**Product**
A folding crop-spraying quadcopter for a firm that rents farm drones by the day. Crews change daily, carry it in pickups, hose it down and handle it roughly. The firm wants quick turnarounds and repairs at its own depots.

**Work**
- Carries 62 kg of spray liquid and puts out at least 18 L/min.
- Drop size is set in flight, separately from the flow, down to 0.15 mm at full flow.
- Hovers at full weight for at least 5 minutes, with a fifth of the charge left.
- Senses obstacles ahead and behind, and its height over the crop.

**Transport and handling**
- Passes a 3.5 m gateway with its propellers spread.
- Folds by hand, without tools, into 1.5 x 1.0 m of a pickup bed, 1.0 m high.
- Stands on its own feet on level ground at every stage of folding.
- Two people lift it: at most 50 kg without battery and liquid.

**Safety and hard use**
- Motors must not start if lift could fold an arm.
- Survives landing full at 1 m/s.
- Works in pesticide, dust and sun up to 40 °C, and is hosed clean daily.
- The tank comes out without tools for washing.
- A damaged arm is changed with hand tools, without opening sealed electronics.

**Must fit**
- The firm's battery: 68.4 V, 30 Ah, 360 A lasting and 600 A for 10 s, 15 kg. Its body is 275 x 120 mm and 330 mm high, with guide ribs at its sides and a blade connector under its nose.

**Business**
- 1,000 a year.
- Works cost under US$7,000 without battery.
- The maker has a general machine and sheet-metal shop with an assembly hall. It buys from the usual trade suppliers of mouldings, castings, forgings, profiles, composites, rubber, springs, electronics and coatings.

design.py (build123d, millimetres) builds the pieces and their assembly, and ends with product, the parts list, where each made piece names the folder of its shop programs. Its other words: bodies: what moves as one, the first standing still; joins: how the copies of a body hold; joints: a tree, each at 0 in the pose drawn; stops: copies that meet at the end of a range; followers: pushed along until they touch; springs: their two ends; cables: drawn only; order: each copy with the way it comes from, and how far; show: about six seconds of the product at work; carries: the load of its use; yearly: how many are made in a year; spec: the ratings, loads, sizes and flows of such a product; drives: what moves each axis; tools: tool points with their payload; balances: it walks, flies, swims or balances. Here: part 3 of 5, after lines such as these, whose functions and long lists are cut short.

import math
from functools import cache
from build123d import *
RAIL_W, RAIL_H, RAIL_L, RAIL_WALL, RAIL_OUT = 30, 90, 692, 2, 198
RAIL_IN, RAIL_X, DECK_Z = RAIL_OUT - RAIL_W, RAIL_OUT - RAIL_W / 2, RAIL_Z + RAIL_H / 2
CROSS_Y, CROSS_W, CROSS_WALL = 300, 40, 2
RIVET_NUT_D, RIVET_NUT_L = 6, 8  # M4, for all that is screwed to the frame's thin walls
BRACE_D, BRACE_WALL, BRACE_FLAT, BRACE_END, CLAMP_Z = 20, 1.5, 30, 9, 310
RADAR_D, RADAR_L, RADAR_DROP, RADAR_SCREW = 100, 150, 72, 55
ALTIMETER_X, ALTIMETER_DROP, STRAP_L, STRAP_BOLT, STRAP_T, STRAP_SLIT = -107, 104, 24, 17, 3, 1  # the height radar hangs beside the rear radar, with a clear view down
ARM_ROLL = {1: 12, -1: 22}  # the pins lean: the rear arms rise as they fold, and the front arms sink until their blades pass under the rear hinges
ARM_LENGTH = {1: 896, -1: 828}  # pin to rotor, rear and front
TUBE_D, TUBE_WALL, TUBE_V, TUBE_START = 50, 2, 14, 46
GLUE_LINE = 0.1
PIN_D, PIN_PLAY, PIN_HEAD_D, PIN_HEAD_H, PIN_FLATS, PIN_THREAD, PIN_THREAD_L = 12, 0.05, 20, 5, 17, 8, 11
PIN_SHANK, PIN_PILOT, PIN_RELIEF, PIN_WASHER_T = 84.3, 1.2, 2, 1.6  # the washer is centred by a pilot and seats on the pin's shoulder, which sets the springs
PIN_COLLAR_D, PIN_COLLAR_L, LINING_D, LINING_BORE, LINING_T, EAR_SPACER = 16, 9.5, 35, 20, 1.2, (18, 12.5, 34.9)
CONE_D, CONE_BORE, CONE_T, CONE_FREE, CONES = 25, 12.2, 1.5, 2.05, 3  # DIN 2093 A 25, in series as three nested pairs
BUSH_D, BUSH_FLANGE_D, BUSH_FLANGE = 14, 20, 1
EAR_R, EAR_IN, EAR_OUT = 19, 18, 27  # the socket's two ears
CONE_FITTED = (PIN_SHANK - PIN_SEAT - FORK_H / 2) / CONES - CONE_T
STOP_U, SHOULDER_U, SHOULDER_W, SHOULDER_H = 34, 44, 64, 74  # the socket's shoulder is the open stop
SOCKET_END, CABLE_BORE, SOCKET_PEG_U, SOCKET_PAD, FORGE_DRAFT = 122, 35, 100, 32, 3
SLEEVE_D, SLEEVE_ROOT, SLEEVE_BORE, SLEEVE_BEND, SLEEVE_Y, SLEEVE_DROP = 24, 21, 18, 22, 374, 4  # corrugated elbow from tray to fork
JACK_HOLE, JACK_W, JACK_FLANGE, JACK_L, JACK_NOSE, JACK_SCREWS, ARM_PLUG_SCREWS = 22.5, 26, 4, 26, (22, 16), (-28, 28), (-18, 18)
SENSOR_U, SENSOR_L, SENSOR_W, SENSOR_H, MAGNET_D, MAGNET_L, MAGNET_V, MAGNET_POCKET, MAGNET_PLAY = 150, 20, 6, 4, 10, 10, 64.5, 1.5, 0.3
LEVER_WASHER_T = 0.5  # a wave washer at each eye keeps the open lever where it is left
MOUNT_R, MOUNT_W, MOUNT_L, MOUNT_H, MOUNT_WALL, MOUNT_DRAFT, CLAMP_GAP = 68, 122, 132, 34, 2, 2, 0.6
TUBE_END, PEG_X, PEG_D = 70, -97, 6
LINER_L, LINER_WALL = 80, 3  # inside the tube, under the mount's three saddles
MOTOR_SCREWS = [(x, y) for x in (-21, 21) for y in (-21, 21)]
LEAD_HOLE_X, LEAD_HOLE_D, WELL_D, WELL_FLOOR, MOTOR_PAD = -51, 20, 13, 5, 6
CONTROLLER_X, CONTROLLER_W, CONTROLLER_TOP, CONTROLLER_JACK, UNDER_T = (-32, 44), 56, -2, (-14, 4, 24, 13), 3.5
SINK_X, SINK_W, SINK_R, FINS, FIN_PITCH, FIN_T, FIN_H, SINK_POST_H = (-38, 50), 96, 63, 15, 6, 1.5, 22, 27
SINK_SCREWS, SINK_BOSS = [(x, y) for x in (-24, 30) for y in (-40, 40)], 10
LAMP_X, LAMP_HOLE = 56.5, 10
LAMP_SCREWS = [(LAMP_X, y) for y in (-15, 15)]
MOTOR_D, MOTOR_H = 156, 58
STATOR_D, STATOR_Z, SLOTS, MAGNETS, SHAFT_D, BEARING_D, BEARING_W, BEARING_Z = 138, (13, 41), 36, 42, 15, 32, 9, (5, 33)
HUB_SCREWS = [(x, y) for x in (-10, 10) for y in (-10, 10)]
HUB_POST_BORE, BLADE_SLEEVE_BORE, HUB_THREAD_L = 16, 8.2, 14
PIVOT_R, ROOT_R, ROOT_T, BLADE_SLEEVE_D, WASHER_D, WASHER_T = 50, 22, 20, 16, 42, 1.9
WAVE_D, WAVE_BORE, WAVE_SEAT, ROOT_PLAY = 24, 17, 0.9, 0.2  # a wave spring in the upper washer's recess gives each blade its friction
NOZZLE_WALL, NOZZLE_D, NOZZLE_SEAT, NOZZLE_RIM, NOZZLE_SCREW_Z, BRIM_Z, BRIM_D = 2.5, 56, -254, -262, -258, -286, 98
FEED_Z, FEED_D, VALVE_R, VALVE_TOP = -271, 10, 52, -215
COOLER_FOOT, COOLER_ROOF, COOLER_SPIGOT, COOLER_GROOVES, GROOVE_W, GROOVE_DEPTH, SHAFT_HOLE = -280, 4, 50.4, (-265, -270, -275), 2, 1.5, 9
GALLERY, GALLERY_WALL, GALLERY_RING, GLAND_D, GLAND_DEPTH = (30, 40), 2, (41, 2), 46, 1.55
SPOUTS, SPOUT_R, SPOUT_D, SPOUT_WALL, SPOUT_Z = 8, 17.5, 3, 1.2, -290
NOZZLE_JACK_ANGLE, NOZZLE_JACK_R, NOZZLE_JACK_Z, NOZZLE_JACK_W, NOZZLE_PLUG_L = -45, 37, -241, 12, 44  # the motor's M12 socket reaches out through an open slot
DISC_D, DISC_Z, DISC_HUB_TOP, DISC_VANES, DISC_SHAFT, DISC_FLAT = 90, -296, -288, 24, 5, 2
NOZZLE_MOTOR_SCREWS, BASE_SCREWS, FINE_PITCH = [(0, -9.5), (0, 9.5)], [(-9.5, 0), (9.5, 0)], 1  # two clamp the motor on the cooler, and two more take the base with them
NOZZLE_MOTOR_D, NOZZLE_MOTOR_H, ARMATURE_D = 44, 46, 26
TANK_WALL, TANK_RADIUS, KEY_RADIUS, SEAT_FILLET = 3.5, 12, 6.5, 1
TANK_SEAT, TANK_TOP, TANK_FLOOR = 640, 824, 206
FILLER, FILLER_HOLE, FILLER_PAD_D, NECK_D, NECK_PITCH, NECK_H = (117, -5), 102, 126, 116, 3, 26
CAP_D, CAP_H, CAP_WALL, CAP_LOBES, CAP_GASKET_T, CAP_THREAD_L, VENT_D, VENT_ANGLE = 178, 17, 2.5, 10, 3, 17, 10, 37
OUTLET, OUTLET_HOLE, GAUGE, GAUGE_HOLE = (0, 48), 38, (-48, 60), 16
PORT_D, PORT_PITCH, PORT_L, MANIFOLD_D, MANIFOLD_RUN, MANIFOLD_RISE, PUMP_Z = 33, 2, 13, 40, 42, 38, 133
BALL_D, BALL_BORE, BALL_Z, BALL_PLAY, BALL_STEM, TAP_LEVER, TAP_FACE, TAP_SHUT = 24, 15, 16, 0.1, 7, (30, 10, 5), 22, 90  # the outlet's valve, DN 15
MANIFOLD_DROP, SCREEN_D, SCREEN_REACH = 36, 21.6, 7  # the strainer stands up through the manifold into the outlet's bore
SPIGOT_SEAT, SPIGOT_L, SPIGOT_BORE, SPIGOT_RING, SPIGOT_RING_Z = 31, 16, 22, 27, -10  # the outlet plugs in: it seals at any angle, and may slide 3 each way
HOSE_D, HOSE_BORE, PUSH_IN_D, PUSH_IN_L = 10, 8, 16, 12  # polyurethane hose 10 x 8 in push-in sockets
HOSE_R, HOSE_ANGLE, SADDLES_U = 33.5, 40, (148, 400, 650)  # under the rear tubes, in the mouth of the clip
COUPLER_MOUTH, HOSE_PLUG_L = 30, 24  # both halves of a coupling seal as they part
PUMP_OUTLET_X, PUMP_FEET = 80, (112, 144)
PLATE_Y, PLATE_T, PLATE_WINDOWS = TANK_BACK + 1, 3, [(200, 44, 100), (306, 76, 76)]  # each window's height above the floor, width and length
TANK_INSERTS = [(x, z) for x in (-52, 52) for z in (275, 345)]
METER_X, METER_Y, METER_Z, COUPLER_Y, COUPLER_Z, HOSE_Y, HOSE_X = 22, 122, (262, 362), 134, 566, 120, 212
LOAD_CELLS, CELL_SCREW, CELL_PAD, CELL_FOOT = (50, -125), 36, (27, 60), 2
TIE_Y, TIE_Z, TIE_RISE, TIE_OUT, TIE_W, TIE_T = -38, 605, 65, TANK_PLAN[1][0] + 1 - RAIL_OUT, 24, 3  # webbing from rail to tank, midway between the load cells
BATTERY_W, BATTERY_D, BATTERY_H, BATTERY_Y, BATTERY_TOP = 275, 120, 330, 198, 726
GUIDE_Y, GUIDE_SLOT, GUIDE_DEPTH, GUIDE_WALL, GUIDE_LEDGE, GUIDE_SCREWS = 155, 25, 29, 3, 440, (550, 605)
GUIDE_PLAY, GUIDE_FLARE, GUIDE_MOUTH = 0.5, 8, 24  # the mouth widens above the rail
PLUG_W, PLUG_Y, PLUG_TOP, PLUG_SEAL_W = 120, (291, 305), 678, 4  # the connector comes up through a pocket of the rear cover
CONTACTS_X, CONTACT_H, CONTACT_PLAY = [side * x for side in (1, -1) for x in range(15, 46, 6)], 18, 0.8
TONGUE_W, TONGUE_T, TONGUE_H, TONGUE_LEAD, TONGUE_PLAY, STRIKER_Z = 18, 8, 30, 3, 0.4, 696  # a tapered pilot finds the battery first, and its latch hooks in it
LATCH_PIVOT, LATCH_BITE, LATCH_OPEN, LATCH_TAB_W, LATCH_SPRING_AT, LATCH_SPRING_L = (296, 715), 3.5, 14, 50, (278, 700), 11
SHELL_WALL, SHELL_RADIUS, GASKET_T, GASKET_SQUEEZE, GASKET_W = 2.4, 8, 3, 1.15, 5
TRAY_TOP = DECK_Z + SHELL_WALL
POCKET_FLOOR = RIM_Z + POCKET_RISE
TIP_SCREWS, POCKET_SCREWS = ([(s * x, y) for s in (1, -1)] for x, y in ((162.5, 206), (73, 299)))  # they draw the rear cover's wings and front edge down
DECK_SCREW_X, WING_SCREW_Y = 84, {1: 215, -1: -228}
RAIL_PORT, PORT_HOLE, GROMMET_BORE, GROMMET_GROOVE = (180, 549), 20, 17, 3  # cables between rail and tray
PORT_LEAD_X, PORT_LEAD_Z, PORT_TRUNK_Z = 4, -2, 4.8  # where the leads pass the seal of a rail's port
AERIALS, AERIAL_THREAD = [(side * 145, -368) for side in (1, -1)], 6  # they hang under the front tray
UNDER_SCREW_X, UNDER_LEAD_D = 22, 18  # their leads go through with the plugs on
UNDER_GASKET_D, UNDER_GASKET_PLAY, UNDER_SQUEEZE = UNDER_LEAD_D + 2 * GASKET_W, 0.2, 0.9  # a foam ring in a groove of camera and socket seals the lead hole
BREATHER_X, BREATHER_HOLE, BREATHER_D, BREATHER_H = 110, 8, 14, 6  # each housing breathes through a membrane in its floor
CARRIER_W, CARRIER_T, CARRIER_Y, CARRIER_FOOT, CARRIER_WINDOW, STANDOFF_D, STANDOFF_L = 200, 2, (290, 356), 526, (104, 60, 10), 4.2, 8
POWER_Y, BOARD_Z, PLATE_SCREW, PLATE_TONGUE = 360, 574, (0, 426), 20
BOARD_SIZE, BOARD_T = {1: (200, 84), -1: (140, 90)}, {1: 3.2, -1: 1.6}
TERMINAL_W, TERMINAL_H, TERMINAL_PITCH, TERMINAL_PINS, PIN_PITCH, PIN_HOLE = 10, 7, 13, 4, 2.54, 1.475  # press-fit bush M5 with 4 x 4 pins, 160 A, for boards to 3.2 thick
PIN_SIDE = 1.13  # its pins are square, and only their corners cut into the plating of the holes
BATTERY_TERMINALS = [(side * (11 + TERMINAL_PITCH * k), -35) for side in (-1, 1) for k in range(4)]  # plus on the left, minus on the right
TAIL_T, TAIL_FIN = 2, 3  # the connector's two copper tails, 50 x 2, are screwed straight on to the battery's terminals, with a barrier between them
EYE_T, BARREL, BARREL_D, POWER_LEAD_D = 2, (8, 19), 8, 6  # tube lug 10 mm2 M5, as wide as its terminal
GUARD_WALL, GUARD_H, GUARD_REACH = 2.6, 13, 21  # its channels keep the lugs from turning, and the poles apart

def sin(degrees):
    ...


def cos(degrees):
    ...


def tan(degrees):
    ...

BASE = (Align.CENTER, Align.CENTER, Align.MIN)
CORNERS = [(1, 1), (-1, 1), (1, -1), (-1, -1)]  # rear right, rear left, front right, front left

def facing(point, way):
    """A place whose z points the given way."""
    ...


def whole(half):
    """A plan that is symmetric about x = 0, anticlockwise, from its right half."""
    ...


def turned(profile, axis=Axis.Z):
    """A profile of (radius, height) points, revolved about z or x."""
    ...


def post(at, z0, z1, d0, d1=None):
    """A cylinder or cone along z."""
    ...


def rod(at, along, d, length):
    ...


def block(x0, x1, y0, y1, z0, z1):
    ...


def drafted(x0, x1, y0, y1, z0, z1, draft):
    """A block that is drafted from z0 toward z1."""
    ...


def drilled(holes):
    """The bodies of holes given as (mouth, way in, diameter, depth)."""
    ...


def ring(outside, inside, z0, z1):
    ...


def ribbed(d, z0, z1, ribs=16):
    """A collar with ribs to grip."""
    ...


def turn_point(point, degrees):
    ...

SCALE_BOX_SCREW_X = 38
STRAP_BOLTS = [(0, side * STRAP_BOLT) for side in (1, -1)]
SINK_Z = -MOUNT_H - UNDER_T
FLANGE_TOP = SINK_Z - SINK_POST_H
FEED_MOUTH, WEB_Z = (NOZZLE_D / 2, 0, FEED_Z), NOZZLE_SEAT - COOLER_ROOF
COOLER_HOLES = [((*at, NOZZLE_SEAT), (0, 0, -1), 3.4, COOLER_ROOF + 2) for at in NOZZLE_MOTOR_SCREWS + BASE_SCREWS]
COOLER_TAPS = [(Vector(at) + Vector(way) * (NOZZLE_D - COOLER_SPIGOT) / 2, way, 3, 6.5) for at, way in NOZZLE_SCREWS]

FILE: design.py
COOLER_BORE = [(GLAND_D / 2, COOLER_FOOT), (GLAND_D / 2, COOLER_FOOT + GLAND_DEPTH), (GALLERY[1] / 2, COOLER_FOOT + GLAND_DEPTH), (GALLERY[1] / 2, NOZZLE_RIM),
               (GALLERY[0] / 2 + 0.6, NOZZLE_RIM), (GALLERY[0] / 2 + 0.1, NOZZLE_RIM + 0.5), (GALLERY[0] / 2 + 0.1, WEB_Z)]


@cache
def make_nozzle_cooler():
    """A ribbed ring under the housing's rim: the motor's seat, with heat paste, and the outer wall of the gallery, which an O-ring seals against the base."""
    r, spigot = NOZZLE_D / 2, COOLER_SPIGOT / 2
    with BuildPart() as cooler:
        add(turned([*COOLER_BORE, (SHAFT_HOLE / 2, WEB_Z), (SHAFT_HOLE / 2, NOZZLE_SEAT), (spigot - 0.5, NOZZLE_SEAT), (spigot, NOZZLE_SEAT - 0.5), (spigot, NOZZLE_RIM), (r, NOZZLE_RIM), (r, COOLER_FOOT)]))
        add([ring(NOZZLE_D + 2, NOZZLE_D - 2 * GROOVE_DEPTH, z - GROOVE_W, z) for z in COOLER_GROOVES], mode=Mode.SUBTRACT)
        add(drilled([*COOLER_HOLES, *COOLER_TAPS, *((at, way, 2.5, depth + 1) for at, way, _, depth in COOLER_TAPS), (FEED_MOUTH, (-1, 0, 0), FEED_D, 10)]), mode=Mode.SUBTRACT)
    return cooler.part


SPOUT_PLACES = [turn_point((SPOUT_R, 0), 360 / SPOUTS * (k + 0.5)) for k in range(SPOUTS)]


def base_surface(wall):
    """From the brim's edge over the gallery's floor and up its inner wall; with a wall, the underside."""
    r = GALLERY[0] / 2 - GALLERY_WALL * wall / NOZZLE_WALL
    return [(BRIM_D / 2, BRIM_Z - wall), (NOZZLE_D / 2, COOLER_FOOT - wall), (r + 0.2, COOLER_FOOT - wall), (r - 0.1, WEB_Z - wall), (0, WEB_Z - wall)]


@cache
def make_nozzle_base():
    """A brim over the disc, the gallery's floor with its spouts, and its inner wall, which keeps the liquid from the shaft."""
    outside = SPOUT_D + 2 * SPOUT_WALL
    with BuildPart() as base:
        add([turned([*base_surface(0), *base_surface(NOZZLE_WALL)[::-1]]), *(post(at, SPOUT_Z, COOLER_FOOT - 1, outside, outside + 0.3) for at in SPOUT_PLACES)])
        add([*(post(at, SPOUT_Z, COOLER_FOOT, SPOUT_D, SPOUT_D + 0.25) for at in SPOUT_PLACES),
             *(post(at, WEB_Z - NOZZLE_WALL, WEB_Z, d) for at, d in (((0, 0), SHAFT_HOLE), *((at, 3.4) for at in BASE_SCREWS), *((at, 6) for at in NOZZLE_MOTOR_SCREWS)))], mode=Mode.SUBTRACT)
    return base.part


def flatted(d, flat, z0, z1, draft=0):
    """A round with one flat; with draft it widens upward."""
    more = (z1 - z0) * tan(draft)
    with BuildPart() as key:
        add(post((0, 0), z0, z1, d, d + 2 * more))
        add(drafted(flat, 2 * d, -d, d, z0, z1, draft), mode=Mode.SUBTRACT)
    return key.part

@cache
def make_spray_disc():
    """Radial vanes break the film into drops; a flat in the hub takes the torque."""
    top = DISC_Z + 2
    with BuildPart() as disc:
        add(turned([(0, DISC_Z), (DISC_D / 2, DISC_Z), (DISC_D / 2, top), (7, top), (5.4, top + 2), (5.1, DISC_HUB_TOP), (0, DISC_HUB_TOP)]))
        with Locations(*(Rot(0, 0, 360 / DISC_VANES * k) for k in range(DISC_VANES))):
            add(drafted(26, DISC_D / 2 - 1, -0.7, 0.7, top, top + 3, 2))
        add(flatted(DISC_SHAFT + 0.04, DISC_FLAT + 0.02, DISC_Z, DISC_HUB_TOP, 0.6), mode=Mode.SUBTRACT)
    return disc.part


# ---------------------------------------------------------------- bought units
def arm_tube(end):
    """Carbon tube 50 x 46 with a glass liner at the motor's end and a glass ply outside both ends, which keeps the carbon off the aluminium.
    It is bought cut and drilled: holes for the socket's screws, and for the mount's pegs on a left or a right arm."""
    pegs = [rod((ARM_LENGTH[end] + PEG_X, -30 * sin(roll), -30 * cos(roll)), (0, sin(roll), cos(roll)), PEG_D, 60) for roll in (ARM_ROLL[end], -ARM_ROLL[end])]
    with BuildPart() as tube:
        with BuildSketch(Plane.YZ.offset(TUBE_START)):
            Circle(TUBE_D / 2)
            Circle(TUBE_D / 2 - TUBE_WALL, mode=Mode.SUBTRACT)
        extrude(amount=ARM_LENGTH[end] - TUBE_END - TUBE_START)
        with BuildSketch(Plane.YZ.offset(ARM_LENGTH[end] - TUBE_END)):
            Circle(TUBE_D / 2 - TUBE_WALL)
            Circle(TUBE_D / 2 - TUBE_WALL - LINER_WALL, mode=Mode.SUBTRACT)
        extrude(amount=-LINER_L)
        add([post((SOCKET_PEG_U, 0), -30, 30, 5.2), *pegs], mode=Mode.SUBTRACT)
    return tube.part


@cache
def make_rear_tube():
    return arm_tube(1)


@cache
def make_front_tube():
    return arm_tube(-1)


@cache
def make_hinge_bush():
    return turned([(PIN_D / 2, BUSH_FLANGE), (BUSH_FLANGE_D / 2, BUSH_FLANGE), (BUSH_FLANGE_D / 2, 0), (BUSH_D / 2, 0), (BUSH_D / 2, EAR_IN - EAR_OUT + 0.5),
                   (BUSH_D / 2 - 0.3, EAR_IN - EAR_OUT), (PIN_D / 2, EAR_IN - EAR_OUT)])


@cache
def make_hinge_lining():
    return ring(LINING_D, LINING_BORE, 0, LINING_T)


@cache
def make_disc_spring():
    """As fitted; its rim stands on z = 0."""
    return turned([(CONE_D / 2, 0), (CONE_D / 2, CONE_T), (CONE_BORE / 2, CONE_FITTED), (CONE_BORE / 2, CONE_FITTED - CONE_T)])


def stator_teeth():
    with BuildPart() as core:
        with BuildSketch(Plane.XY.offset(STATOR_Z[0])):
            Circle(54)
            Circle(48, mode=Mode.SUBTRACT)
            with PolarLocations(STATOR_D / 2 - 8, SLOTS):
                Rectangle(16, 4.4)
        extrude(amount=STATOR_Z[1] - STATOR_Z[0])
    return core.part


@cache
def make_motor_stator():
    """Base, bearing tower and laminated core."""
    seat, (low, high) = BEARING_D / 2, BEARING_Z
    with BuildPart() as stator:
        add([stator_teeth(), turned([(seat, 0), (62, 0), (62, 4), (58, 6), (40, 6), (36, 11), (21, 11), (21, 24), (48, 24), (48, 28), (21, 28), (21, high + BEARING_W), (seat, high + BEARING_W),
                                     (seat, high), (seat - 2, high), (seat - 2, low + BEARING_W), (seat, low + BEARING_W)])])
        add([*(post(at, 0, 11, 6) for at in MOTOR_SCREWS), post((LEAD_HOLE_X, 0), 0, 8, 17)], mode=Mode.SUBTRACT)
    return stator.part


@cache
def make_motor_winding():
    with BuildPart() as coils:
        add(ring(STATOR_D - 5, 109, STATOR_Z[0] - 4, STATOR_Z[1] + 4))
        add(stator_teeth(), mode=Mode.SUBTRACT)
    return coils.part


@cache
def make_motor_rotor():
    """The bell with its magnets, and the shaft, whose lower collar carries the lift."""
    r, shaft, top = MOTOR_D / 2, SHAFT_D / 2, BEARING_Z[1] + BEARING_W
    with BuildPart() as rotor:
        add(turned([(0, 1), (10, 1), (10, BEARING_Z[0]), (shaft, BEARING_Z[0]), (shaft, top), (10, top), (10, top + 1.5), (24, top + 1.5), (30, 49), (r - 8, 47), (r - 5, 44), (r - 5, 9), (r, 9),
                    (r, 46), (r - 5, 51), (34, 53), (30, MOTOR_H), (shaft - 0.02, MOTOR_H), (shaft - 0.02, MOTOR_H + 7), (shaft - 1, MOTOR_H + 8), (0, MOTOR_H + 8)]))
        with BuildSketch(Plane.XY.offset(STATOR_Z[0])):
            with PolarLocations(STATOR_D / 2 + 2.7, MAGNETS):
                Rectangle(4, 8)
        extrude(amount=STATOR_Z[1] - STATOR_Z[0])
        add([post(at, MOTOR_H - HUB_THREAD_L, MOTOR_H, 5) for at in HUB_SCREWS], mode=Mode.SUBTRACT)
    return rotor.part


@cache
def make_bearing_outer():
    return ring(BEARING_D, 20.8, 0, BEARING_W)


@cache
def make_bearing_inner():
    return ring(20.4, SHAFT_D, 0, BEARING_W)


@cache
def make_controller():
    """Potted on a finned sole, which closes the lower shell's window from outside. It has keyed sockets for the arm's loom, bullet sockets for the motor,
    and four posts that take a nozzle's flange; in the mount's axes."""
    half, (x0, x1, wide, high) = CONTROLLER_W / 2, CONTROLLER_JACK
    with BuildPart() as case:
        add(block(*CONTROLLER_X, -half, half, -MOUNT_H, CONTROLLER_TOP))
        fillet(case.edges().filter_by(Axis.Z), 4)
        add([block(x0, x1, -wide, wide, CONTROLLER_TOP, CONTROLLER_TOP + high), block(*SINK_X, -SINK_W / 2, SINK_W / 2, SINK_Z, -MOUNT_H)])
        with BuildSketch(Plane.XY.offset(SINK_Z)):
            with Locations((sum(SINK_X) / 2, 0)), GridLocations(FIN_PITCH, 0, FINS, 1):
                Rectangle(FIN_T, SINK_W)
            with Locations(*SINK_SCREWS):
                Circle(5, mode=Mode.SUBTRACT)
        extrude(amount=-FIN_H)
        add([post(at, FLANGE_TOP, SINK_Z, 10) for at in MOTOR_SCREWS])
        add(post((0, 0), FLANGE_TOP, MOUNT_H, 2 * SINK_R), mode=Mode.INTERSECT)
        add([*(post(at, FLANGE_TOP, FLANGE_TOP + 12, 6) for at in MOTOR_SCREWS), *(post(at, SINK_Z, -MOUNT_H, 5.5) for at in SINK_SCREWS)], mode=Mode.SUBTRACT)
    return case.part


@cache
def make_arm_lamp():
    """On a tab under each front mount; its socket stands up into the shell."""
    with BuildPart() as lamp:
        add(block(MOUNT_R + 2, 102, -22, 22, SINK_Z, -12))
        fillet(lamp.edges().filter_by(Axis.Z).group_by(Axis.X)[-1], 14)
        add([block(SINK_X[1] + 1.5, MOUNT_R + 2, -22, 22, SINK_Z, -MOUNT_H), post((LAMP_X, 0), -MOUNT_H, SINK_BOSS - MOUNT_H, LAMP_HOLE - 1)])
        add([post(at, SINK_Z, -MOUNT_H, 4.5) for at in LAMP_SCREWS], mode=Mode.SUBTRACT)
    return lamp.part


@cache
def make_nozzle_motor():
    top = NOZZLE_SEAT + NOZZLE_MOTOR_H
    with BuildPart() as case:
        add(post((0, 0), NOZZLE_SEAT, top, NOZZLE_MOTOR_D))
        with Locations(Rot(0, 0, NOZZLE_JACK_ANGLE)):
            add([block(0, NOZZLE_JACK_R, -NOZZLE_JACK_W / 2, NOZZLE_JACK_W / 2, NOZZLE_SEAT + 2, NOZZLE_JACK_Z), post((NOZZLE_JACK_R, 0), NOZZLE_SEAT + 2, NOZZLE_JACK_Z + 10, NOZZLE_JACK_W)])
        add([post((0, 0), NOZZLE_SEAT, top - 3, 8.1), post((0, 0), NOZZLE_SEAT + 9, top - 7, ARMATURE_D + 1),
             *(post(at, NOZZLE_SEAT, NOZZLE_SEAT + 7, 3) for at in NOZZLE_MOTOR_SCREWS + BASE_SCREWS)], mode=Mode.SUBTRACT)
    return case.part


@cache
def make_nozzle_plug():
    """It passes the mount's grommet on its lead; z = 0 is the end of its coupling nut."""
    with BuildPart() as plug:
        add([post((0, 0), 0, 12, 14.5), post((0, 0), 12, 32, 13), post((0, 0), 32, NOZZLE_PLUG_L, 13, 7)])
        add(post((0, 0), 0, 8, NOZZLE_JACK_W), mode=Mode.SUBTRACT)
    return plug.part


@cache
def make_nozzle_rotor():
    top = NOZZLE_SEAT + NOZZLE_MOTOR_H
    with BuildPart() as rotor:
        add([post((0, 0), DISC_HUB_TOP, top - 3.1, 8), post((0, 0), NOZZLE_SEAT + 9.1, top - 7.1, ARMATURE_D), flatted(DISC_SHAFT, DISC_FLAT, DISC_Z - 8, DISC_HUB_TOP)])
    return rotor.part


@cache
def make_drip_valve():
    """A diaphragm valve that opens at pump pressure, with a hose socket and an elbow into the nozzle."""
    at, stem = (VALVE_R, 0), GALLERY[1] / 2
    with BuildPart() as valve:
        add([rod((stem, 0, FEED_Z), (1, 0, 0), FEED_D, VALVE_R - stem), rod(FEED_MOUTH, (1, 0, 0), FEED_D + 4, 4), post(at, FEED_Z - 7, VALVE_TOP - 14, 17), post(at, VALVE_TOP - 14, VALVE_TOP, PUSH_IN_D),
             ribbed(26, 6, 19, 6).moved(facing((VALVE_R, 0, FEED_Z + 26), (0, 1, 0)))])
        add([rod((stem, 0, FEED_Z), (1, 0, 0), 7, VALVE_R - stem), post(at, FEED_Z - 4, VALVE_TOP, HOSE_BORE), push_in((*at, VALVE_TOP), (0, 0, -1))], mode=Mode.SUBTRACT)
    return valve.part


def port_fitting(collar):
    """A ribbed collar with an O-ring groove on z = 0 and a male thread below it."""
    with BuildPart() as fitting:
        add([ribbed(54, 0, collar), post((0, 0), -PORT_L, 0, PORT_D)])
        add(ring(PORT_D + 6.6, PORT_D, 0, 2), mode=Mode.SUBTRACT)
    return fitting.part


OUTLET_H = TANK_FLOOR - PUMP_Z - MANIFOLD_RISE


@cache
def make_tank_outlet():
    """A weld flange, the body of a ball valve with two stops for its lever, and a spigot with a groove for its O-ring; z = 0 is the manifold's face."""
    r, groove, bore, top = SPIGOT_SEAT / 2 - 0.1, SPIGOT_RING / 2, SPIGOT_BORE / 2, OUTLET_H + TANK_WALL
    low, high, plug, (_, wide, thick) = SPIGOT_RING_Z - 1.7, SPIGOT_RING_Z + 1.7, OUTLET_HOLE / 2 - 0.1, TAP_LEVER
    with BuildPart() as outlet:
        add(turned([(bore + 1.5, -SPIGOT_L), (r - 0.8, -SPIGOT_L), (r, 1.5 - SPIGOT_L), (r, low), (groove, low), (groove, high), (r, high), (r, OUTLET_H - 6), (plug, OUTLET_H - 3),
                    (29, OUTLET_H - 3), (29, OUTLET_H), (plug, OUTLET_H), (plug, top), (bore + 3, top), (BALL_BORE / 2, top - 9), (BALL_BORE / 2, 2), (bore, -3), (bore, 2 - SPIGOT_L)]))
        add([rod((0, -bore, BALL_Z), (0, -1, 0), 2 * BALL_STEM, TAP_FACE - bore - 0.2),
             *(rod((x, -bore, BALL_Z + z), (0, -1, 0), 4, TAP_FACE + thick - bore) for x, z in ((-wide / 2 - 2, -8), (8, wide / 2 + 2)))])
        with Locations((0, 0, BALL_Z)):
            Sphere((BALL_D + BALL_PLAY) / 2, mode=Mode.SUBTRACT)
        add(rod((0, 0, BALL_Z), (0, -1, 0), BALL_STEM + BALL_PLAY, TAP_FACE), mode=Mode.SUBTRACT)
    return outlet.part


@cache
def make_outlet_ball():
    """Open while its lever hangs down; it is shut before the strainer is opened. Its seats and stem seal are left out"""
    long, wide, thick = TAP_LEVER
    with BuildPart() as ball:
        Sphere(BALL_D / 2)
        add(rod((0, 0, 0), (0, -1, 0), BALL_STEM, TAP_FACE))
        with BuildSketch(Plane.XZ.offset(TAP_FACE)):
            SlotCenterPoint((0, (wide / 2 - long) / 2), (0, 0), wide)
        extrude(amount=thick)
        Cylinder(BALL_BORE / 2, BALL_D, mode=Mode.SUBTRACT)
    return ball.part


@cache
def make_strainer_plug():
    """All that leaves the tank falls into this cage and passes out through its windows. Their 50 mesh cloth is left out"""
    tip = SPIGOT_L - SCREEN_REACH - MANIFOLD_DROP - MANIFOLD_RISE
    with BuildPart() as plug:
        add([port_fitting(12), post((0, 0), tip, -PORT_L, SCREEN_D)])
        add([post((0, 0), tip, 6, SCREEN_D - 2.4), ring(40, 32, 10, 12), ring(26, 16, 10, 12)], mode=Mode.SUBTRACT)
        with Locations(Rot(0, 0, 0), Rot(0, 0, 90)):
            add(block(-SCREEN_D, SCREEN_D, -5.5, 5.5, tip + SCREEN_REACH + 4, -PORT_L - 3), mode=Mode.SUBTRACT)
    return plug.part


def push_in(mouth, way):
    """The bore of a push-in socket for the hose; its collet and seal are left out"""
    return rod(mouth, way, HOSE_D + 0.1, PUSH_IN_L)


PUMP_FOOT = PLATE_Y - OUTLET[1]
PUMP_MOUTH = PUMP_FOOT + PLATE_T + 4


@cache
def make_pump():
    """z runs out from the manifold's face, y to the pump plate: swivel union, impeller chamber with its hose socket, finned motor."""
    chamber = PUMP_OUTLET_X - MANIFOLD_RUN
    fins = [point for z in range(60, 100, 6) for point in ((23, z), (26, z), (26, z + 3), (23, z + 3))]
    with BuildPart() as pump:
        add([port_fitting(18), turned([(0, 18), (20, 18), (20, 22), (28, 22), (28, 56), (23, 56), *fins, (23, 104), (28, 104), (28, 112), (22, 117), (0, 117)]),
             rod((0, 0, chamber), (0, 1, 0), PUSH_IN_D, PUMP_MOUTH), *(rod((0, 0, x - MANIFOLD_RUN), (0, 1, 0), 12, PUMP_FOOT) for x in PUMP_FEET)])
        add([turned([(0, -PORT_L), (11, -PORT_L), (11, chamber - 7), (22, chamber - 7), (22, chamber + 7), (4.05, chamber + 7), (4.05, 62), (12.5, 62), (12.5, 98), (0, 98)]),
             rod((0, 0, chamber), (0, 1, 0), HOSE_BORE + 1, PUMP_MOUTH), push_in((0, PUMP_MOUTH, chamber), (0, -1, 0)),
             *(rod((0, PUMP_FOOT, x - MANIFOLD_RUN), (0, -1, 0), 5, 10) for x in PUMP_FEET)], mode=Mode.SUBTRACT)
    return pump.part


@cache
def make_impeller():
    chamber = PUMP_OUTLET_X - MANIFOLD_RUN
    with BuildPart() as impeller:
        add(turned([(0, chamber - 4), (4, chamber - 4), (4, chamber + 4), (20, chamber + 4), (20, chamber + 6.5), (4, chamber + 6.5), (4, 62.1), (12, 62.1), (12, 97.9), (0, 97.9)]))
        with BuildSketch(Plane.XY.offset(chamber - 5)):
            with PolarLocations(13, 6):
                Rectangle(13, 1.5, rotation=25)
        extrude(amount=9)
    return impeller.part


@cache
def make_flow_meter():
    """Two electromagnetic channels on one foot; in the product's axes."""
    y0, (z0, z1) = PLATE_Y + PLATE_T, METER_Z
    middle = (z0 + z1) / 2
    with BuildPart() as meter:
        add([block(-60, 60, y0, y0 + 3, z0 + 5, z1 - 9), *(solid for side in (1, -1) for solid in (
            post((side * METER_X, METER_Y), z0, z1, PUSH_IN_D), post((side * METER_X, METER_Y), z0 + 14, z1 - 14, 20), ribbed(42, 0, 30, 12).moved(facing((side * METER_X, y0 + 2, middle), (0, 1, 0)))))])
        add([*(post((side * METER_X, METER_Y), z0, z1, HOSE_BORE) for side in (1, -1)), *(push_in((side * METER_X, METER_Y, z), (0, 0, middle - z)) for side in (1, -1) for z in METER_Z),
             *(rod((x, y0, z), (0, 1, 0), 5.5, 3) for x, z in TANK_INSERTS)], mode=Mode.SUBTRACT)
    return meter.part


@cache
def make_tank_insert():
    """A closed boss, spin-welded by its flange, so that no screw hole opens into the tank."""
    return turned([(2.5, 1), (9, 1), (9, 0), (4.45, 0), (4.45, -13.5), (0, -13.5), (0, -11.5), (2.5, -11.5)])


@cache
def make_level_gauge():
    return turned([(0, -14), (11, -14), (11, 0), (GAUGE_HOLE / 2, 0), (GAUGE_HOLE / 2, 7), (5, 9), (5, 480), (0, 480)])


@cache
def make_filler_strainer():
    r = FILLER_HOLE / 2
    return turned([(r + 2.8, 3), (r + 2.8, 5), (r - 3, 5), (r - 9, -89), (0, -89), (0, -90), (r - 8, -90), (r - 2, 3)])


@cache
def make_vent():
    """A breather valve with an elbow, on the cap."""
    z = 14.4
    with BuildPart() as vent:
        add([post((0, 0), -4, CAP_WALL + 3, VENT_D), post((0, 0), CAP_WALL + 3, z + 5.5, 22), rod((0, 0, z), (1, 0, 0), 10.6, 104)])
        add([post((0, 0), -4, z + 3, 5), rod((0, 0, z), (1, 0, 0), 4.6, 104)], mode=Mode.SUBTRACT)
    return vent.part


def hose_coupler(side):
    """A self-sealing quick coupling with a release button, on the rail's outer face; y runs to the rear, z out from the rail, and its inlet points down.
    Its poppets, which hold each other open, are left out"""
    out, low, down = HOSE_X - RAIL_OUT, HOSE_Y - COUPLER_Y, (side, 0, 0)
    with BuildPart() as coupler:
        add([block(-24, 24, 7, 21, 0, 3), block(-10, 10, low - 10, 22, 0, out + 10), rod((-16 * side, low, out), down, PUSH_IN_D, COUPLER_MOUTH + 16), rod((0, 0, out), (0, 1, 0), PUSH_IN_D, 30),
             post((side * (COUPLER_MOUTH - 7), low), out, out + 12, 10)])
        add([rod((-5 * side, low, out), down, HOSE_BORE + 0.4, 35), rod((0, low, out), (0, 1, 0), HOSE_BORE, 50), push_in((COUPLER_MOUTH * side, low, out), (-side, 0, 0)), push_in((0, 30, out), (0, -1, 0)),
             *(post((x, 14), 0, 3, 4.6) for x in (-18, 18))], mode=Mode.SUBTRACT)
    return coupler.part


@cache
def make_hose_plug():
    """The coupling's half that stays on the tank's hose; z = 0 is the coupler's mouth."""
    with BuildPart() as plug:
        add([post((0, 0), 0, PUSH_IN_L - 0.5, HOSE_D), ribbed(PUSH_IN_D + 3, -10, 0, 8), post((0, 0), -HOSE_PLUG_L, -10, PUSH_IN_D)])
        add([post((0, 0), -HOSE_PLUG_L, PUSH_IN_L, HOSE_BORE), push_in((0, 0, -HOSE_PLUG_L), (0, 0, 1))], mode=Mode.SUBTRACT)
    return plug.part


@cache
def make_right_coupler():
    return hose_coupler(1)


@cache
def make_left_coupler():
    return hose_coupler(-1)


@cache
def make_hose_saddle():
    """Bonded to the tube, whose axis is z; the hose snaps in from +x."""
    r = TUBE_D / 2 + GLUE_LINE
    with BuildPart() as saddle:
        with BuildSketch():
            Circle(r + 2)
            Rectangle(HOSE_R, 20, align=(Align.MIN, Align.CENTER), mode=Mode.INTERSECT)
            with Locations((HOSE_R, 0)):
                Circle(HOSE_D / 2 + 2)
                Rectangle(HOSE_R - r - 1, HOSE_D - 2, align=(Align.MAX, Align.CENTER))
                Circle(HOSE_D / 2 + 0.05, mode=Mode.SUBTRACT)
                Rectangle(HOSE_D, HOSE_D - 1.5, align=(Align.MIN, Align.CENTER), mode=Mode.SUBTRACT)
            Circle(r, mode=Mode.SUBTRACT)
        extrude(amount=8, both=True)
    return saddle.part


@cache
def make_tank_tie():
    """Webbing with a side-release buckle; z = 0 lies on the rail, y runs up. Its slack of 4, which leaves the tank's weight to the load cells, is left out"""
    out, t, half, end = TIE_OUT, TIE_T, TIE_W / 2, TIE_RISE + 10
    with BuildPart() as tie:
        with BuildSketch(Plane.YZ):
            Polygon((-10, 0), (12, 0), (24, out), (end, out), (end, out + t), (23, out + t), (11, t), (-10, t), align=None)
        extrude(amount=half, both=True)
        add(block(-half - 4, half + 4, 28, 54, out, out + 9))
        add([post((0, 0), 0, t, 4.5), post((0, TIE_RISE), out, out + t, 5.5)], mode=Mode.SUBTRACT)
    return tie.part


@cache
def make_load_cell():
    half, long = CELL_PAD[0] / 2, CELL_PAD[1] / 2
    with BuildPart() as cell:
        add([block(-9, 9, -CELL_SCREW - 5, CELL_SCREW + 5, 0, CELL_FOOT), block(3 - half, half - 3, -14, 14, 0, 10), post((0, 0), 10, 11, 12), block(-half, half, -long, long, 11, TANK_SEAT - DECK_Z)])
        add([post((0, way * CELL_SCREW), 0, CELL_FOOT, 4.6) for way in (1, -1)], mode=Mode.SUBTRACT)
    return cell.part


def cased(w, d, h, radius=4):
    with BuildPart() as case:
        with BuildSketch():
            RectangleRounded(w, d, radius)
        extrude(amount=h)
        chamfer(case.faces().sort_by(Axis.Z)[-1].edges(), 1.5)
    return case.part


@cache
def make_scale_box():
    """The load cells' junction box, on the front cross member; y is the height."""
    with BuildPart() as box:
        add([cased(64, 46, 16), block(-45, 45, -7, 7, 0, 3), *(rod((-42, y, 9), (1, 0, 0), 9, 84) for y in (-14, 14))])
        add([post((side * SCALE_BOX_SCREW_X, 0), 0, 3, 4.6) for side in (1, -1)], mode=Mode.SUBTRACT)
    return box.part


PLUG_FOOT = TRAY_TOP + CARRIER_T
PLUG_SHOULDER = POCKET_FLOOR - SHELL_WALL - GASKET_T + GASKET_SQUEEZE
PLUG_BACK, PLUG_SCREW_Z, PLUG_MIDDLE = PLUG_Y[1] + PLUG_SEAL_W + 2, PLUG_FOOT + 3.6, sum(PLUG_Y) / 2
BOARD_TOP = TRAY_TOP + STANDOFF_L + BOARD_T[1]
TAIL_END = POWER_Y + BATTERY_TERMINALS[0][1] + TERMINAL_W / 2 + 0.5


def pointed(x, half_x, half_y, high, lead):
    """A blade or tongue on the connector's top, with a tapered tip."""
    top, plan = PLUG_TOP + high, (x - half_x, x + half_x, PLUG_MIDDLE - half_y, PLUG_MIDDLE + half_y)
    return [block(*plan, PLUG_TOP, top - lead / tan(20)), drafted(*plan, top - lead / tan(20), top, 20)]


@cache
def make_battery_plug():
    """Twelve blades and a pilot tongue on an insulating block, with a shoulder for its gasket, two bosses for the cover and a barrier between its tails; in the product's axes."""
    half, seat = DECK_SCREW_X + 7, POCKET_FLOOR - SHELL_WALL
    with BuildPart() as plug:
        add([block(-half, half, PLUG_Y[0] - PLUG_SEAL_W, PLUG_BACK, PLUG_FOOT, PLUG_SHOULDER), block(-PLUG_W / 2, PLUG_W / 2, *PLUG_Y, PLUG_SHOULDER, PLUG_TOP),
             *(post(at, PLUG_SHOULDER, seat, 9) for at in POCKET_SCREWS), *pointed(0, TONGUE_W / 2, TONGUE_T / 2, TONGUE_H, TONGUE_LEAD),
             *(solid for x in CONTACTS_X for solid in pointed(x, 1, 5, CONTACT_H, 0.6)), block(-TAIL_FIN / 2, TAIL_FIN / 2, PLUG_BACK, TAIL_END + 1, BOARD_TOP + 0.5, BOARD_TOP + GUARD_H + 2)])
        add([*(post((side * DECK_SCREW_X, CROSS_Y), z0, PLUG_TOP, d) for side in (1, -1) for z0, d in ((PLUG_FOOT, 4.6), (PLUG_SCREW_Z, 9))),
             *(post(at, seat - 12, seat, 4) for at in POCKET_SCREWS), block(-5.5, 5.5, *PLUG_Y, STRIKER_Z - 8, STRIKER_Z)], mode=Mode.SUBTRACT)
    return plug.part


@cache
def make_plug_tail():
    """One pole's laminated copper strap, which gives a little as its four screws draw it down; the origin is the middle of their row."""
    row = POWER_Y + BATTERY_TERMINALS[0][1]
    with BuildPart() as tail:
        with BuildSketch():
            with Locations((0, (PLUG_BACK + TAIL_END) / 2 - row)):
                Rectangle(3 * TERMINAL_PITCH + TERMINAL_W + 1, TAIL_END - PLUG_BACK)
            with GridLocations(TERMINAL_PITCH, 0, 4, 1):
                Circle(3, mode=Mode.SUBTRACT)
        extrude(amount=TAIL_T)
    return tail.part


@cache
def make_terminal():
    """z = 0 is the board's top."""
    with BuildPart() as terminal:
        Box(TERMINAL_W, TERMINAL_W, TERMINAL_H, align=BASE)
        with BuildSketch():
            with GridLocations(PIN_PITCH, PIN_PITCH, TERMINAL_PINS, TERMINAL_PINS):
                Rectangle(PIN_SIDE, PIN_SIDE)
        extrude(amount=-BOARD_T[1] - 0.3)
        add(post((0, 0), 0.4, TERMINAL_H, 5), mode=Mode.SUBTRACT)
    return terminal.part


@cache
def make_lug():
    """z = 0 lies on the terminal, and its lead leaves along x."""
    (neck, mouth), axis = BARREL, BARREL_D / 2
    with BuildPart() as lug:
        with BuildSketch():
            Circle(TERMINAL_W / 2)
            Rectangle(neck + 1, TERMINAL_W, align=(Align.MIN, Align.CENTER))
            Circle(5.3 / 2, mode=Mode.SUBTRACT)
        extrude(amount=EYE_T)
        add(rod((neck, 0, axis), (1, 0, 0), BARREL_D - 0.2, mouth - neck))
        add(rod((neck + 2, 0, axis), (1, 0, 0), POWER_LEAD_D, mouth), mode=Mode.SUBTRACT)
    return lug.part


def battery_sockets():
    """In the battery's nose: slots for the blades, a flared seat for the tongue, and the room of the latch."""
    x, y, top, (pivot_y, pivot_z) = TONGUE_W / 2 + TONGUE_PLAY, TONGUE_T / 2 + TONGUE_PLAY, PLUG_TOP + TONGUE_H + 1, LATCH_PIVOT
    return [*(block(at - 1 - CONTACT_PLAY, at + 1 + CONTACT_PLAY, PLUG_MIDDLE - 5 - CONTACT_PLAY, PLUG_MIDDLE + 5 + CONTACT_PLAY, PLUG_TOP, PLUG_TOP + CONTACT_H) for at in CONTACTS_X),
            block(-x, x, PLUG_MIDDLE - y, PLUG_MIDDLE + y, PLUG_TOP, top), drafted(-x - 2, x + 2, PLUG_MIDDLE - y - 2, PLUG_MIDDLE + y + 2, PLUG_TOP, PLUG_TOP + 5, 25),
            block(-5.2, 5.2, LATCH_SPRING_AT[0], pivot_y + 6, STRIKER_Z - 11, BATTERY_TOP - 4), rod((-9.2, pivot_y, pivot_z), (1, 0, 0), 4.1, 18.4),
            block(-LATCH_TAB_W / 2 - 1, LATCH_TAB_W / 2 + 1, pivot_y - 3, pivot_y + 6, BATTERY_TOP - 5, BATTERY_TOP)]


@cache
def make_battery():
    """Cells in a case with two guide ribs, a screwed cap with the button, and a nose that drops on the connector; in the product's axes."""
    half, y0, y1, cap = BATTERY_W / 2, BATTERY_Y - BATTERY_D / 2, BATTERY_Y + BATTERY_D / 2, BATTERY_TOP - 40
    reach, rib = RAIL_IN - GUIDE_WALL - GUIDE_PLAY, GUIDE_SLOT / 2 - GUIDE_PLAY
    ribs, screws = (-reach, reach, GUIDE_Y - rib, GUIDE_Y + rib), [(side * 126, y) for side in (1, -1) for y in (139, 243)]
    with BuildPart() as pack:
        add(block(-half, half, y0, y1, BATTERY_TOP - BATTERY_H, cap))
        fillet(pack.edges().filter_by(Axis.Z), 10)
        with BuildSketch(Plane.XY.offset(cap)) as plan:
            Polygon(*whole([(145, 124), (145, 258), (126, 277), (60, 277), (56, PLUG_Y[1] + 3)]), align=None)
            fillet(plan.vertices(), 6)
        extrude(amount=BATTERY_TOP - cap - 6)
        add([block(*ribs, GUIDE_LEDGE + 8, DECK_Z + 20), drafted(*ribs, GUIDE_LEDGE + 8, GUIDE_LEDGE - 0.1, 20),
             *(drafted(side * 124 - 17, side * 124 + 17, a, b, BATTERY_TOP - 7, BATTERY_TOP, 20) for side in (1, -1) for a, b in ((130, 182), (188, 252))),
             drafted(-54, 54, 244, PLUG_Y[1] + 2, BATTERY_TOP - 7, BATTERY_TOP, 30), drafted(-56, 56, 128, 168, BATTERY_TOP - 7, BATTERY_TOP - 2, 30), post((0, 148), BATTERY_TOP - 3, BATTERY_TOP, 16),
             block(-52, 52, 277, PLUG_Y[1] + 2, PLUG_TOP + 0.5, cap)])
        add([make_battery_handle(), *battery_sockets(), *(block(x - 4, x + 4, y, y + 3, BATTERY_TOP - BATTERY_H + 30, cap - 40) for x in range(-96, 97, 24) for y in (y0, y1 - 3)),
             *(post(at, BATTERY_TOP - 4, BATTERY_TOP, 10) for at in screws), *(block(side * reach - 3, side * reach + 3, GUIDE_Y - 5, GUIDE_Y + 5, 0, cap) for side in (1, -1))], mode=Mode.SUBTRACT)
        add([drafted(-80, 80, 172, 241, BATTERY_TOP - 6, BATTERY_TOP - 20, 45), *(drafted(side * 81 - 22, side * 81 + 22, 128, 168, BATTERY_TOP - 6, BATTERY_TOP - 11, 60) for side in (1, -1)),
             *(block(x - 4, x + 4, 145, 151, BATTERY_TOP - 3, BATTERY_TOP) for x in (-36, -22, 22, 36))], mode=Mode.SUBTRACT)  # room for the fingers, two dishes, and the gauge's windows
        add([button_screw(4, 4).moved(Pos(*at, BATTERY_TOP - 4)) for at in screws])
    return pack.part


@cache
def make_battery_latch():
    """The thumb pushes its tab aft to free it. The hook bears under the pivot, so a pull doesn't open it."""
    (y, z), face, under = LATCH_PIVOT, PLUG_MIDDLE - TONGUE_T / 2, STRIKER_Z - 0.5
    back, front = LATCH_SPRING_AT[0] + LATCH_SPRING_L, face - 1.2
    with BuildPart() as latch:
        with BuildSketch(Plane.YZ):
            Polygon((back, under - 9), (front, under - 9), (face + LATCH_BITE, under - 1), (face + LATCH_BITE, under), (front, under), (front, z - 4), (y + 3.5, z - 4), (y + 3.5, z + 2),
                    (y + 1.5, z + 8), (y - 1.5, z + 8), (back, z), align=None)
        extrude(amount=5, both=True)
        add([rod((-9, y, z), (1, 0, 0), 4, 18), block(-LATCH_TAB_W / 2, LATCH_TAB_W / 2, y - 1.5, y + 1.5, z + 7.5, BATTERY_TOP + 8)])
    return latch.part


@cache
def make_latch_spring():
    return ring(7, 5.8, 0, LATCH_SPRING_L)


@cache
def make_battery_handle():
    """Its feet are anchored in the battery's cap."""
    foot = BATTERY_TOP - 6
    with BuildPart() as handle:
        with BuildSketch(Plane.XZ.offset(-221)) as grip:
            Polygon((-100, foot), (100, foot), (94, foot + 44), (-94, foot + 44), align=None)
            Polygon((-82, foot), (82, foot), (78, foot + 30), (-78, foot + 30), align=None, mode=Mode.SUBTRACT)
            fillet([corner for corner in grip.vertices() if corner.Y > foot + 1], 8)
            with Locations((91, foot - 3), (-91, foot - 3)):
                Rectangle(10, 6)
            with Locations((91, foot - 8), (-91, foot - 8)):
                Rectangle(20, 4)
        extrude(amount=35)
    return handle.part


@cache
def make_radar():
    """It hangs on a brace by two saddles; the origin is the brace's axis."""
    r, half = RADAR_D / 2, RADAR_L / 2
    with BuildPart() as radar:
        with Locations((0, 0, -RADAR_DROP)):
            add(turned([(0, -half), (r - 5, -half), (r, 5 - half), (r, half - 26), (r + 2, half - 26), (r + 2, half - 18), (r - 12, half - 16), (r - 12, half), (8, half), (8, half + 12), (0, half + 12)], Axis.X))
        add([block(side * RADAR_SCREW - 8, side * RADAR_SCREW + 8, -10, 10, -RADAR_DROP + 20, -4) for side in (1, -1)])
        add([rod((-half, 0, 0), (1, 0, 0), BRACE_D + 0.04, RADAR_L), *(post((side * RADAR_SCREW, 0), -24, 0, 5) for side in (1, -1))], mode=Mode.SUBTRACT)
    return radar.part


UNDER_TAPS, TANK_PLUG_L = [post((side * UNDER_SCREW_X, 0), 0, 9, 4) for side in (1, -1)], 58
UNDER_GROOVE = ring(UNDER_GASKET_D + 2 * UNDER_GASKET_PLAY, UNDER_LEAD_D - 2 * UNDER_GASKET_PLAY, 0, GASKET_T - UNDER_SQUEEZE)

@cache
def make_height_radar():
    """It looks down from a stalk with a saddle; the origin is the brace's axis, which runs along x."""
    half, wide = STRAP_L / 2, STRAP_BOLT + 6
    with BuildPart() as radar:
        with Locations(Pos(0, 0, 18 - ALTIMETER_DROP) * Rot(180, 0, 0)):
            add(cased(44, 76, 18, 8))
        add([post((0, 0), 18 - ALTIMETER_DROP, -14, 16), block(-half, half, -wide, wide, -14, -STRAP_SLIT / 2)])
        add([rod((-half, 0, 0), (1, 0, 0), BRACE_D, STRAP_L), *(post(at, -14, 0, 4) for at in STRAP_BOLTS)], mode=Mode.SUBTRACT)
    return radar.part


@cache
def make_tank_socket():
    """z runs down from the tray."""
    with BuildPart() as socket:
        add([cased(58, 34, 10, 8), post((0, 0), 10, 22, 27)])
        add([*UNDER_TAPS, UNDER_GROOVE, post((0, 0), 8, 22, 21.1)], mode=Mode.SUBTRACT)
    return socket.part


@cache
def make_tank_plug():
    """A quarter turn of its ribbed ring frees the leads of pumps, meter and gauge, and the tank lifts out with them."""
    with BuildPart() as plug:
        add([ribbed(36, 12, 28, 12), post((0, 0), 28, TANK_PLUG_L, 26, 20)])
        add(post((0, 0), 12, 22, 27.1), mode=Mode.SUBTRACT)
        add(post((0, 0), 8, 22, 21))
    return plug.part


@cache
def make_aerial():
    """z = 0 lies under the tray's floor."""
    return turned([(0, 12), (AERIAL_THREAD / 2, 12), (AERIAL_THREAD / 2, 0), (7, 0), (7, -22), (5, -26), (4, -108), (2.5, -110), (0, -110)])


@cache
def make_camera():
    """A lens between two lamps; z runs down from the tray, y forward."""
    with BuildPart() as camera:
        add([cased(124, 44, 40, 10), rod((0, 20, 21), (0, 1, 0), 28, 12), *(rod((side * 40, 20, 21), (0, 1, 0), 24, 6) for side in (1, -1))])
        add([*UNDER_TAPS, UNDER_GROOVE, rod((0, 32, 21), (0, -1, 0), 20, 2), *(rod((side * 40, 26, 21), (0, -1, 0), 19, 2) for side in (1, -1))], mode=Mode.SUBTRACT)
    return camera.part


@cache
def make_latch_sensor():
    """A potted flat pack, bedded in epoxy on the tube's bore; z = 0 is the face that senses."""
    with BuildPart() as sensor:
        Box(SENSOR_L, SENSOR_W, SENSOR_H, align=BASE)
    return sensor.part


@cache
def make_latch_magnet():
    """Bonded with epoxy in the lever's pocket."""
    with BuildPart() as magnet:
        Cylinder(MAGNET_D / 2, MAGNET_L, align=BASE)
    return magnet.part


@cache
def make_flight_controller():
    return cased(76, 46, 22)


@cache
def make_damping_pad():
    with BuildPart() as pad:
        Box(70, 40, 3, align=BASE)
    return pad.part


@cache
def make_receiver():
    return cased(42, 30, 14)


@cache
def make_satellite_antenna():
    return turned([(0, 0), (26, 0), (30, -4), (30, -16), (0, -16)])


@cache
def make_rtk_antenna():
    return turned([(0, 0), (12, 0), (14, -2), (15, -52), (0, -52)])


def barbed(hole, bore):
    """The profile of a rubber collar that snaps through a tray's wall."""
    r = hole / 2 - 0.05
    return [(r, 0), (r, -GROMMET_GROOVE), (r + 0.8, -GROMMET_GROOVE), (r - 0.4, -GROMMET_GROOVE - 2.5), (bore / 2, -GROMMET_GROOVE - 2.5), (bore / 2, 0)]


@cache
def make_cable_sleeve():
    """A corrugated elbow; it leaves the plug's flange along x and turns toward -y."""
    ribs = [(SLEEVE_D, start, 10, Mode.ADD) for start in range(0, 90, 20)]
    with BuildPart() as sleeve:
        for d, start, arc, mode in ((SLEEVE_ROOT, 0, 90, Mode.ADD), *ribs, (SLEEVE_BORE, -5, 100, Mode.SUBTRACT)):
            with BuildSketch(Plane.YZ.rotated((0, 0, -start))):
                with Locations((SLEEVE_BEND, 0)):
                    Circle(d / 2)
            revolve(axis=-Axis.Z, revolution_arc=arc, mode=mode)
        split(bisect_by=Plane.YZ.offset(JACK_FLANGE), keep=Keep.TOP)
    return sleeve.part


def jack_nose(play):
    """The plug's nose, with a flat for its key; with play, its room in the receptacle."""
    d, long = JACK_NOSE
    with BuildPart() as nose:
        add(turned([(0, 0), (d / 2 + play, 0), (d / 2 + play, 1 - long), (d / 2 + play - 1, -long), (0, -long)], Axis.X))
        add(block(-long, -SHELL_WALL, d / 2 - 2 + play, d, -d, d), mode=Mode.SUBTRACT)
    return nose.part


def jack_flange(x, screws):
    with BuildPart() as flange:
        with BuildSketch(Plane.YZ.offset(x)):
            RectangleRounded(JACK_W, 2 * screws[1] + 11, 5)
        extrude(amount=JACK_FLANGE)
    return flange.part


@cache
def make_arm_plug():
    """x = 0 lies on the tub's wall. Its contacts are left out"""
    with BuildPart() as plug:
        add([jack_flange(0, ARM_PLUG_SCREWS), jack_nose(0)])
        add([rod((0, 0, 0), (1, 0, 0), SLEEVE_BORE, JACK_FLANGE), *(rod((0, 0, z), (1, 0, 0), 4.5, JACK_FLANGE) for z in ARM_PLUG_SCREWS)], mode=Mode.SUBTRACT)
    return plug.part


JACK_TAPS = [((-SHELL_WALL, 0, z), (-1, 0, 0), 4, 7) for z in JACK_SCREWS + ARM_PLUG_SCREWS]


@cache
def make_arm_receptacle():
    """Inside the tub, with blind threads for its own screws and for the plug's."""
    with BuildPart() as jack:
        add([jack_flange(-SHELL_WALL - JACK_FLANGE, JACK_SCREWS), rod((-SHELL_WALL, 0, 0), (-1, 0, 0), JACK_W - 0.4, JACK_L - SHELL_WALL), *(rod(at, way, 8, depth + 1.5) for at, way, _, depth in JACK_TAPS)])
        add([jack_nose(0.15), *drilled(JACK_TAPS)], mode=Mode.SUBTRACT)
    return jack.part


def port_seal(*leads):
    """A split rubber plug that is opened round finished leads (x, y, diameter), and grips and seals them in a tray's port. Its slit is left out"""
    with BuildPart() as seal:
        add(turned([(0, 1.5), (PORT_HOLE / 2 + 2, 1.5), (PORT_HOLE / 2 + 2, 0), *barbed(PORT_HOLE, 0)[:-1]]))
        add([post((x, y), -PORT_HOLE, PORT_HOLE, d) for x, y, d in leads], mode=Mode.SUBTRACT)
    return seal.part


PORT_PAIR = [(side * PORT_LEAD_X, PORT_LEAD_Z, POWER_LEAD_D) for side in (1, -1)]


@cache
def make_floor_seal():
    return port_seal((0, 0, 3))


@cache
def make_rail_seal():
    return port_seal(*PORT_PAIR)


@cache
def make_trunk_seal():
    return port_seal(*PORT_PAIR, (0, PORT_TRUNK_Z, 5))


@cache
def make_breather():
    """A cap with air ways and an O-ring's groove, on a slit shank that snaps through a tray's floor; z = 0 lies under the floor. Its membrane and O-ring are left out"""
    r, cap, root, neck, tip = BREATHER_HOLE / 2 - 0.05, BREATHER_D / 2, -1.2, SHELL_WALL + 0.1, SHELL_WALL + 2.5
    with BuildPart() as breather:
        add(turned([(0, -BREATHER_H), (cap - 1, -BREATHER_H), (cap, 1 - BREATHER_H), (cap, 0), (cap - 1.2, 0), (cap - 1.2, root), (r, root), (r, neck), (r + 0.35, neck),
                    (r - 0.2, tip), (r - 0.7, tip), (r - 0.7, 1.5 - BREATHER_H), (0, 1.5 - BREATHER_H)]))
        with BuildSketch(Plane.XY.offset(root)):
            with PolarLocations(r, 4):
                Rectangle(3, 2)
        extrude(amount=tip - root, mode=Mode.SUBTRACT)
        add(rod((-cap, 0, 2.5 - BREATHER_H), (1, 0, 0), 1.5, BREATHER_D), mode=Mode.SUBTRACT)
    return breather.part


@cache
def make_grommet():
    return turned([(GROMMET_BORE / 2, 1.5), (PORT_HOLE / 2 + 2, 1.5), (PORT_HOLE / 2 + 2, 0), *barbed(PORT_HOLE, GROMMET_BORE)[:-1]])


@cache
def make_cable_bush():
    """It lines the socket's cable bore; z = 0 is the seat of the tube."""
    r, length = CABLE_BORE / 2 - 0.05, TUBE_START - STOP_U + 0.2
    return turned([(r - 0.7, 1.2), (r + 3, 1.2), (r + 3, 0), (r, 0), (r, -length), (r + 0.45, -length), (r - 0.2, -length - 2), (r - 0.7, -length - 2)])


# ---------------------------------------------------------------- standard parts
CAP_HEAD = {3: 5.5, 4: 7, 5: 8.5, 6: 10, 8: 13}  # ISO 4762
BUTTON_HEAD = {3: (5.7, 1.65), 4: (7.6, 2.2), 5: (9.5, 2.75), 6: (10.5, 3.3), 8: (14, 4.4)}  # ISO 7380
LOCK_NUT = {4: (7, 3.2, 5), 5: (8, 4.7, 6.2), 6: (10, 5.2, 7), 8: (13, 6.8, 9.2)}  # ISO 10511: across flats, hexagon's height, height


def socket_screw(d, length, head):
    top = head[-1][1]
    with BuildPart() as screw:
        add(turned([(0, -length), (d / 2 - 0.4, -length), (d / 2, 0.4 - length), (d / 2, 0), *head, (0, top)]))
        with BuildSketch(Plane.XY.offset(top)):
            RegularPolygon(0.3 * d, 6, major_radius=False)
        extrude(amount=-0.55 * top, mode=Mode.SUBTRACT)
    return screw.part


@cache
def cap_screw(d, length):
    r = CAP_HEAD[d] / 2
    return socket_screw(d, length, [(r, 0), (r, 0.9 * d), (0.9 * r, d)])


@cache
def button_screw(d, length):
    r, high = BUTTON_HEAD[d][0] / 2, BUTTON_HEAD[d][1]
    return socket_screw(d, length, [(r, 0), (r, 0.15 * high), (0.9 * r, 0.4 * high), (0.48 * r, high)])


@cache
def tapping_screw(d, length):
    return turned([(0, -length), (0.1 * d, -length), (d / 2, 0.8 * d - length), (d / 2, 0), (0.95 * d, 0), (0.95 * d, 0.48 * d), (0.62 * d, 0.83 * d), (0, 0.83 * d)])


@cache
def lock_nut(d):
    flats, hexagon, high = LOCK_NUT[d]
    with BuildPart() as nut:
        with BuildSketch():
            RegularPolygon(flats / 2, 6, major_radius=False)
        extrude(amount=hexagon)
        add(post((0, 0), hexagon, high, 0.94 * flats, 0.8 * flats))
        add(post((0, 0), 0, high, d), mode=Mode.SUBTRACT)
    return nut.part


@cache
def make_thumb_nut():
    return turned([(3, 0), (6, 0), (6, 7.8), (12, 7.8), (12, 13.8), (3, 13.8)])  # the sizes of DIN 467


@cache
def make_rivet_nut():
    """Flush at z = 0. The bulge that setting raises behind the wall is left out"""
    return ring(RIVET_NUT_D, 4, -RIVET_NUT_L, 0)


@cache
def make_hinge_washer():
    return ring(16, 8.4, 0, PIN_WASHER_T)  # ISO 7089 M8


@cache
def make_lever_washer():
    return ring(12, 6.4, 0, LEVER_WASHER_T)  # DIN 137 M6


@cache
def make_wave_spring():
    return ring(WAVE_D, WAVE_BORE, 0, WAVE_SEAT + ROOT_PLAY)


@cache
def knurled_pin(d, length):
    """The knurl is at the upper end, which goes in last."""
    r, knurl = d / 2, min(length / 6, 6)
    return turned([(0, 0), (r - 0.4, 0), (r, 0.8), (r, length - knurl), (r + 0.04, length - knurl), (r + 0.04, length), (0, length)])


@cache
def make_standoff():
    return ring(STANDOFF_D, 3, 0, STANDOFF_L)


@cache
def o_ring(bore, cord=2.5):
    with BuildPart() as seal:
        Torus((bore + cord) / 2, cord / 2)
    return seal.part


# ---------------------------------------------------------------- where each copy stands
REAR, FRONT, SIDES, ENDS = CORNERS[:2], CORNERS[2:], (1, -1), (1, -1)
CORNER_NAME = dict(zip(CORNERS, ("rear right", "rear left", "front right", "front left")))
SIDE_NAME, END_NAME = {1: "right", -1: "left"}, {1: "Rear", -1: "Front"}
FORKS = dict(zip(CORNERS, ("Right fork", "Left fork", "Right front fork", "Left front fork")))
PANELS = {1: "Power plate-1", -1: "Carrier-1"}
PORT_SEALS = ("Floor seal", "Rail seal", "Trunk seal")
BLADES = [(corner, k) for corner in CORNERS for k in (0, 1)]
OVER, GROOVE_PLAY = Rot(180, 0, 0), (GROMMET_GROOVE - SHELL_WALL) / 2
ROOT_Z = WASHER_T + ROOT_T / 2  # a blade's middle above the hub plate
PLACES = {}  # piece -> the corner, side, end or blade that copies belong to -> their places


def stand(name, owners, spots):
    PLACES[name] = {owner: spots(*owner) if isinstance(owner, tuple) else spots(owner) for owner in owners}


def once(name, *spots):
    PLACES[name] = {None: list(spots) or [Location()]}


def places(name, *owners):
    return [at for owner, spots in PLACES[name].items() for at in spots if not owners or owner in owners]


def copies(name, *owners):
    belongs = [owner for owner, spots in PLACES[name].items() for _ in spots]
    return [f"{name}-{n}" for n, owner in enumerate(belongs, 1) if not owners or owner in owners]
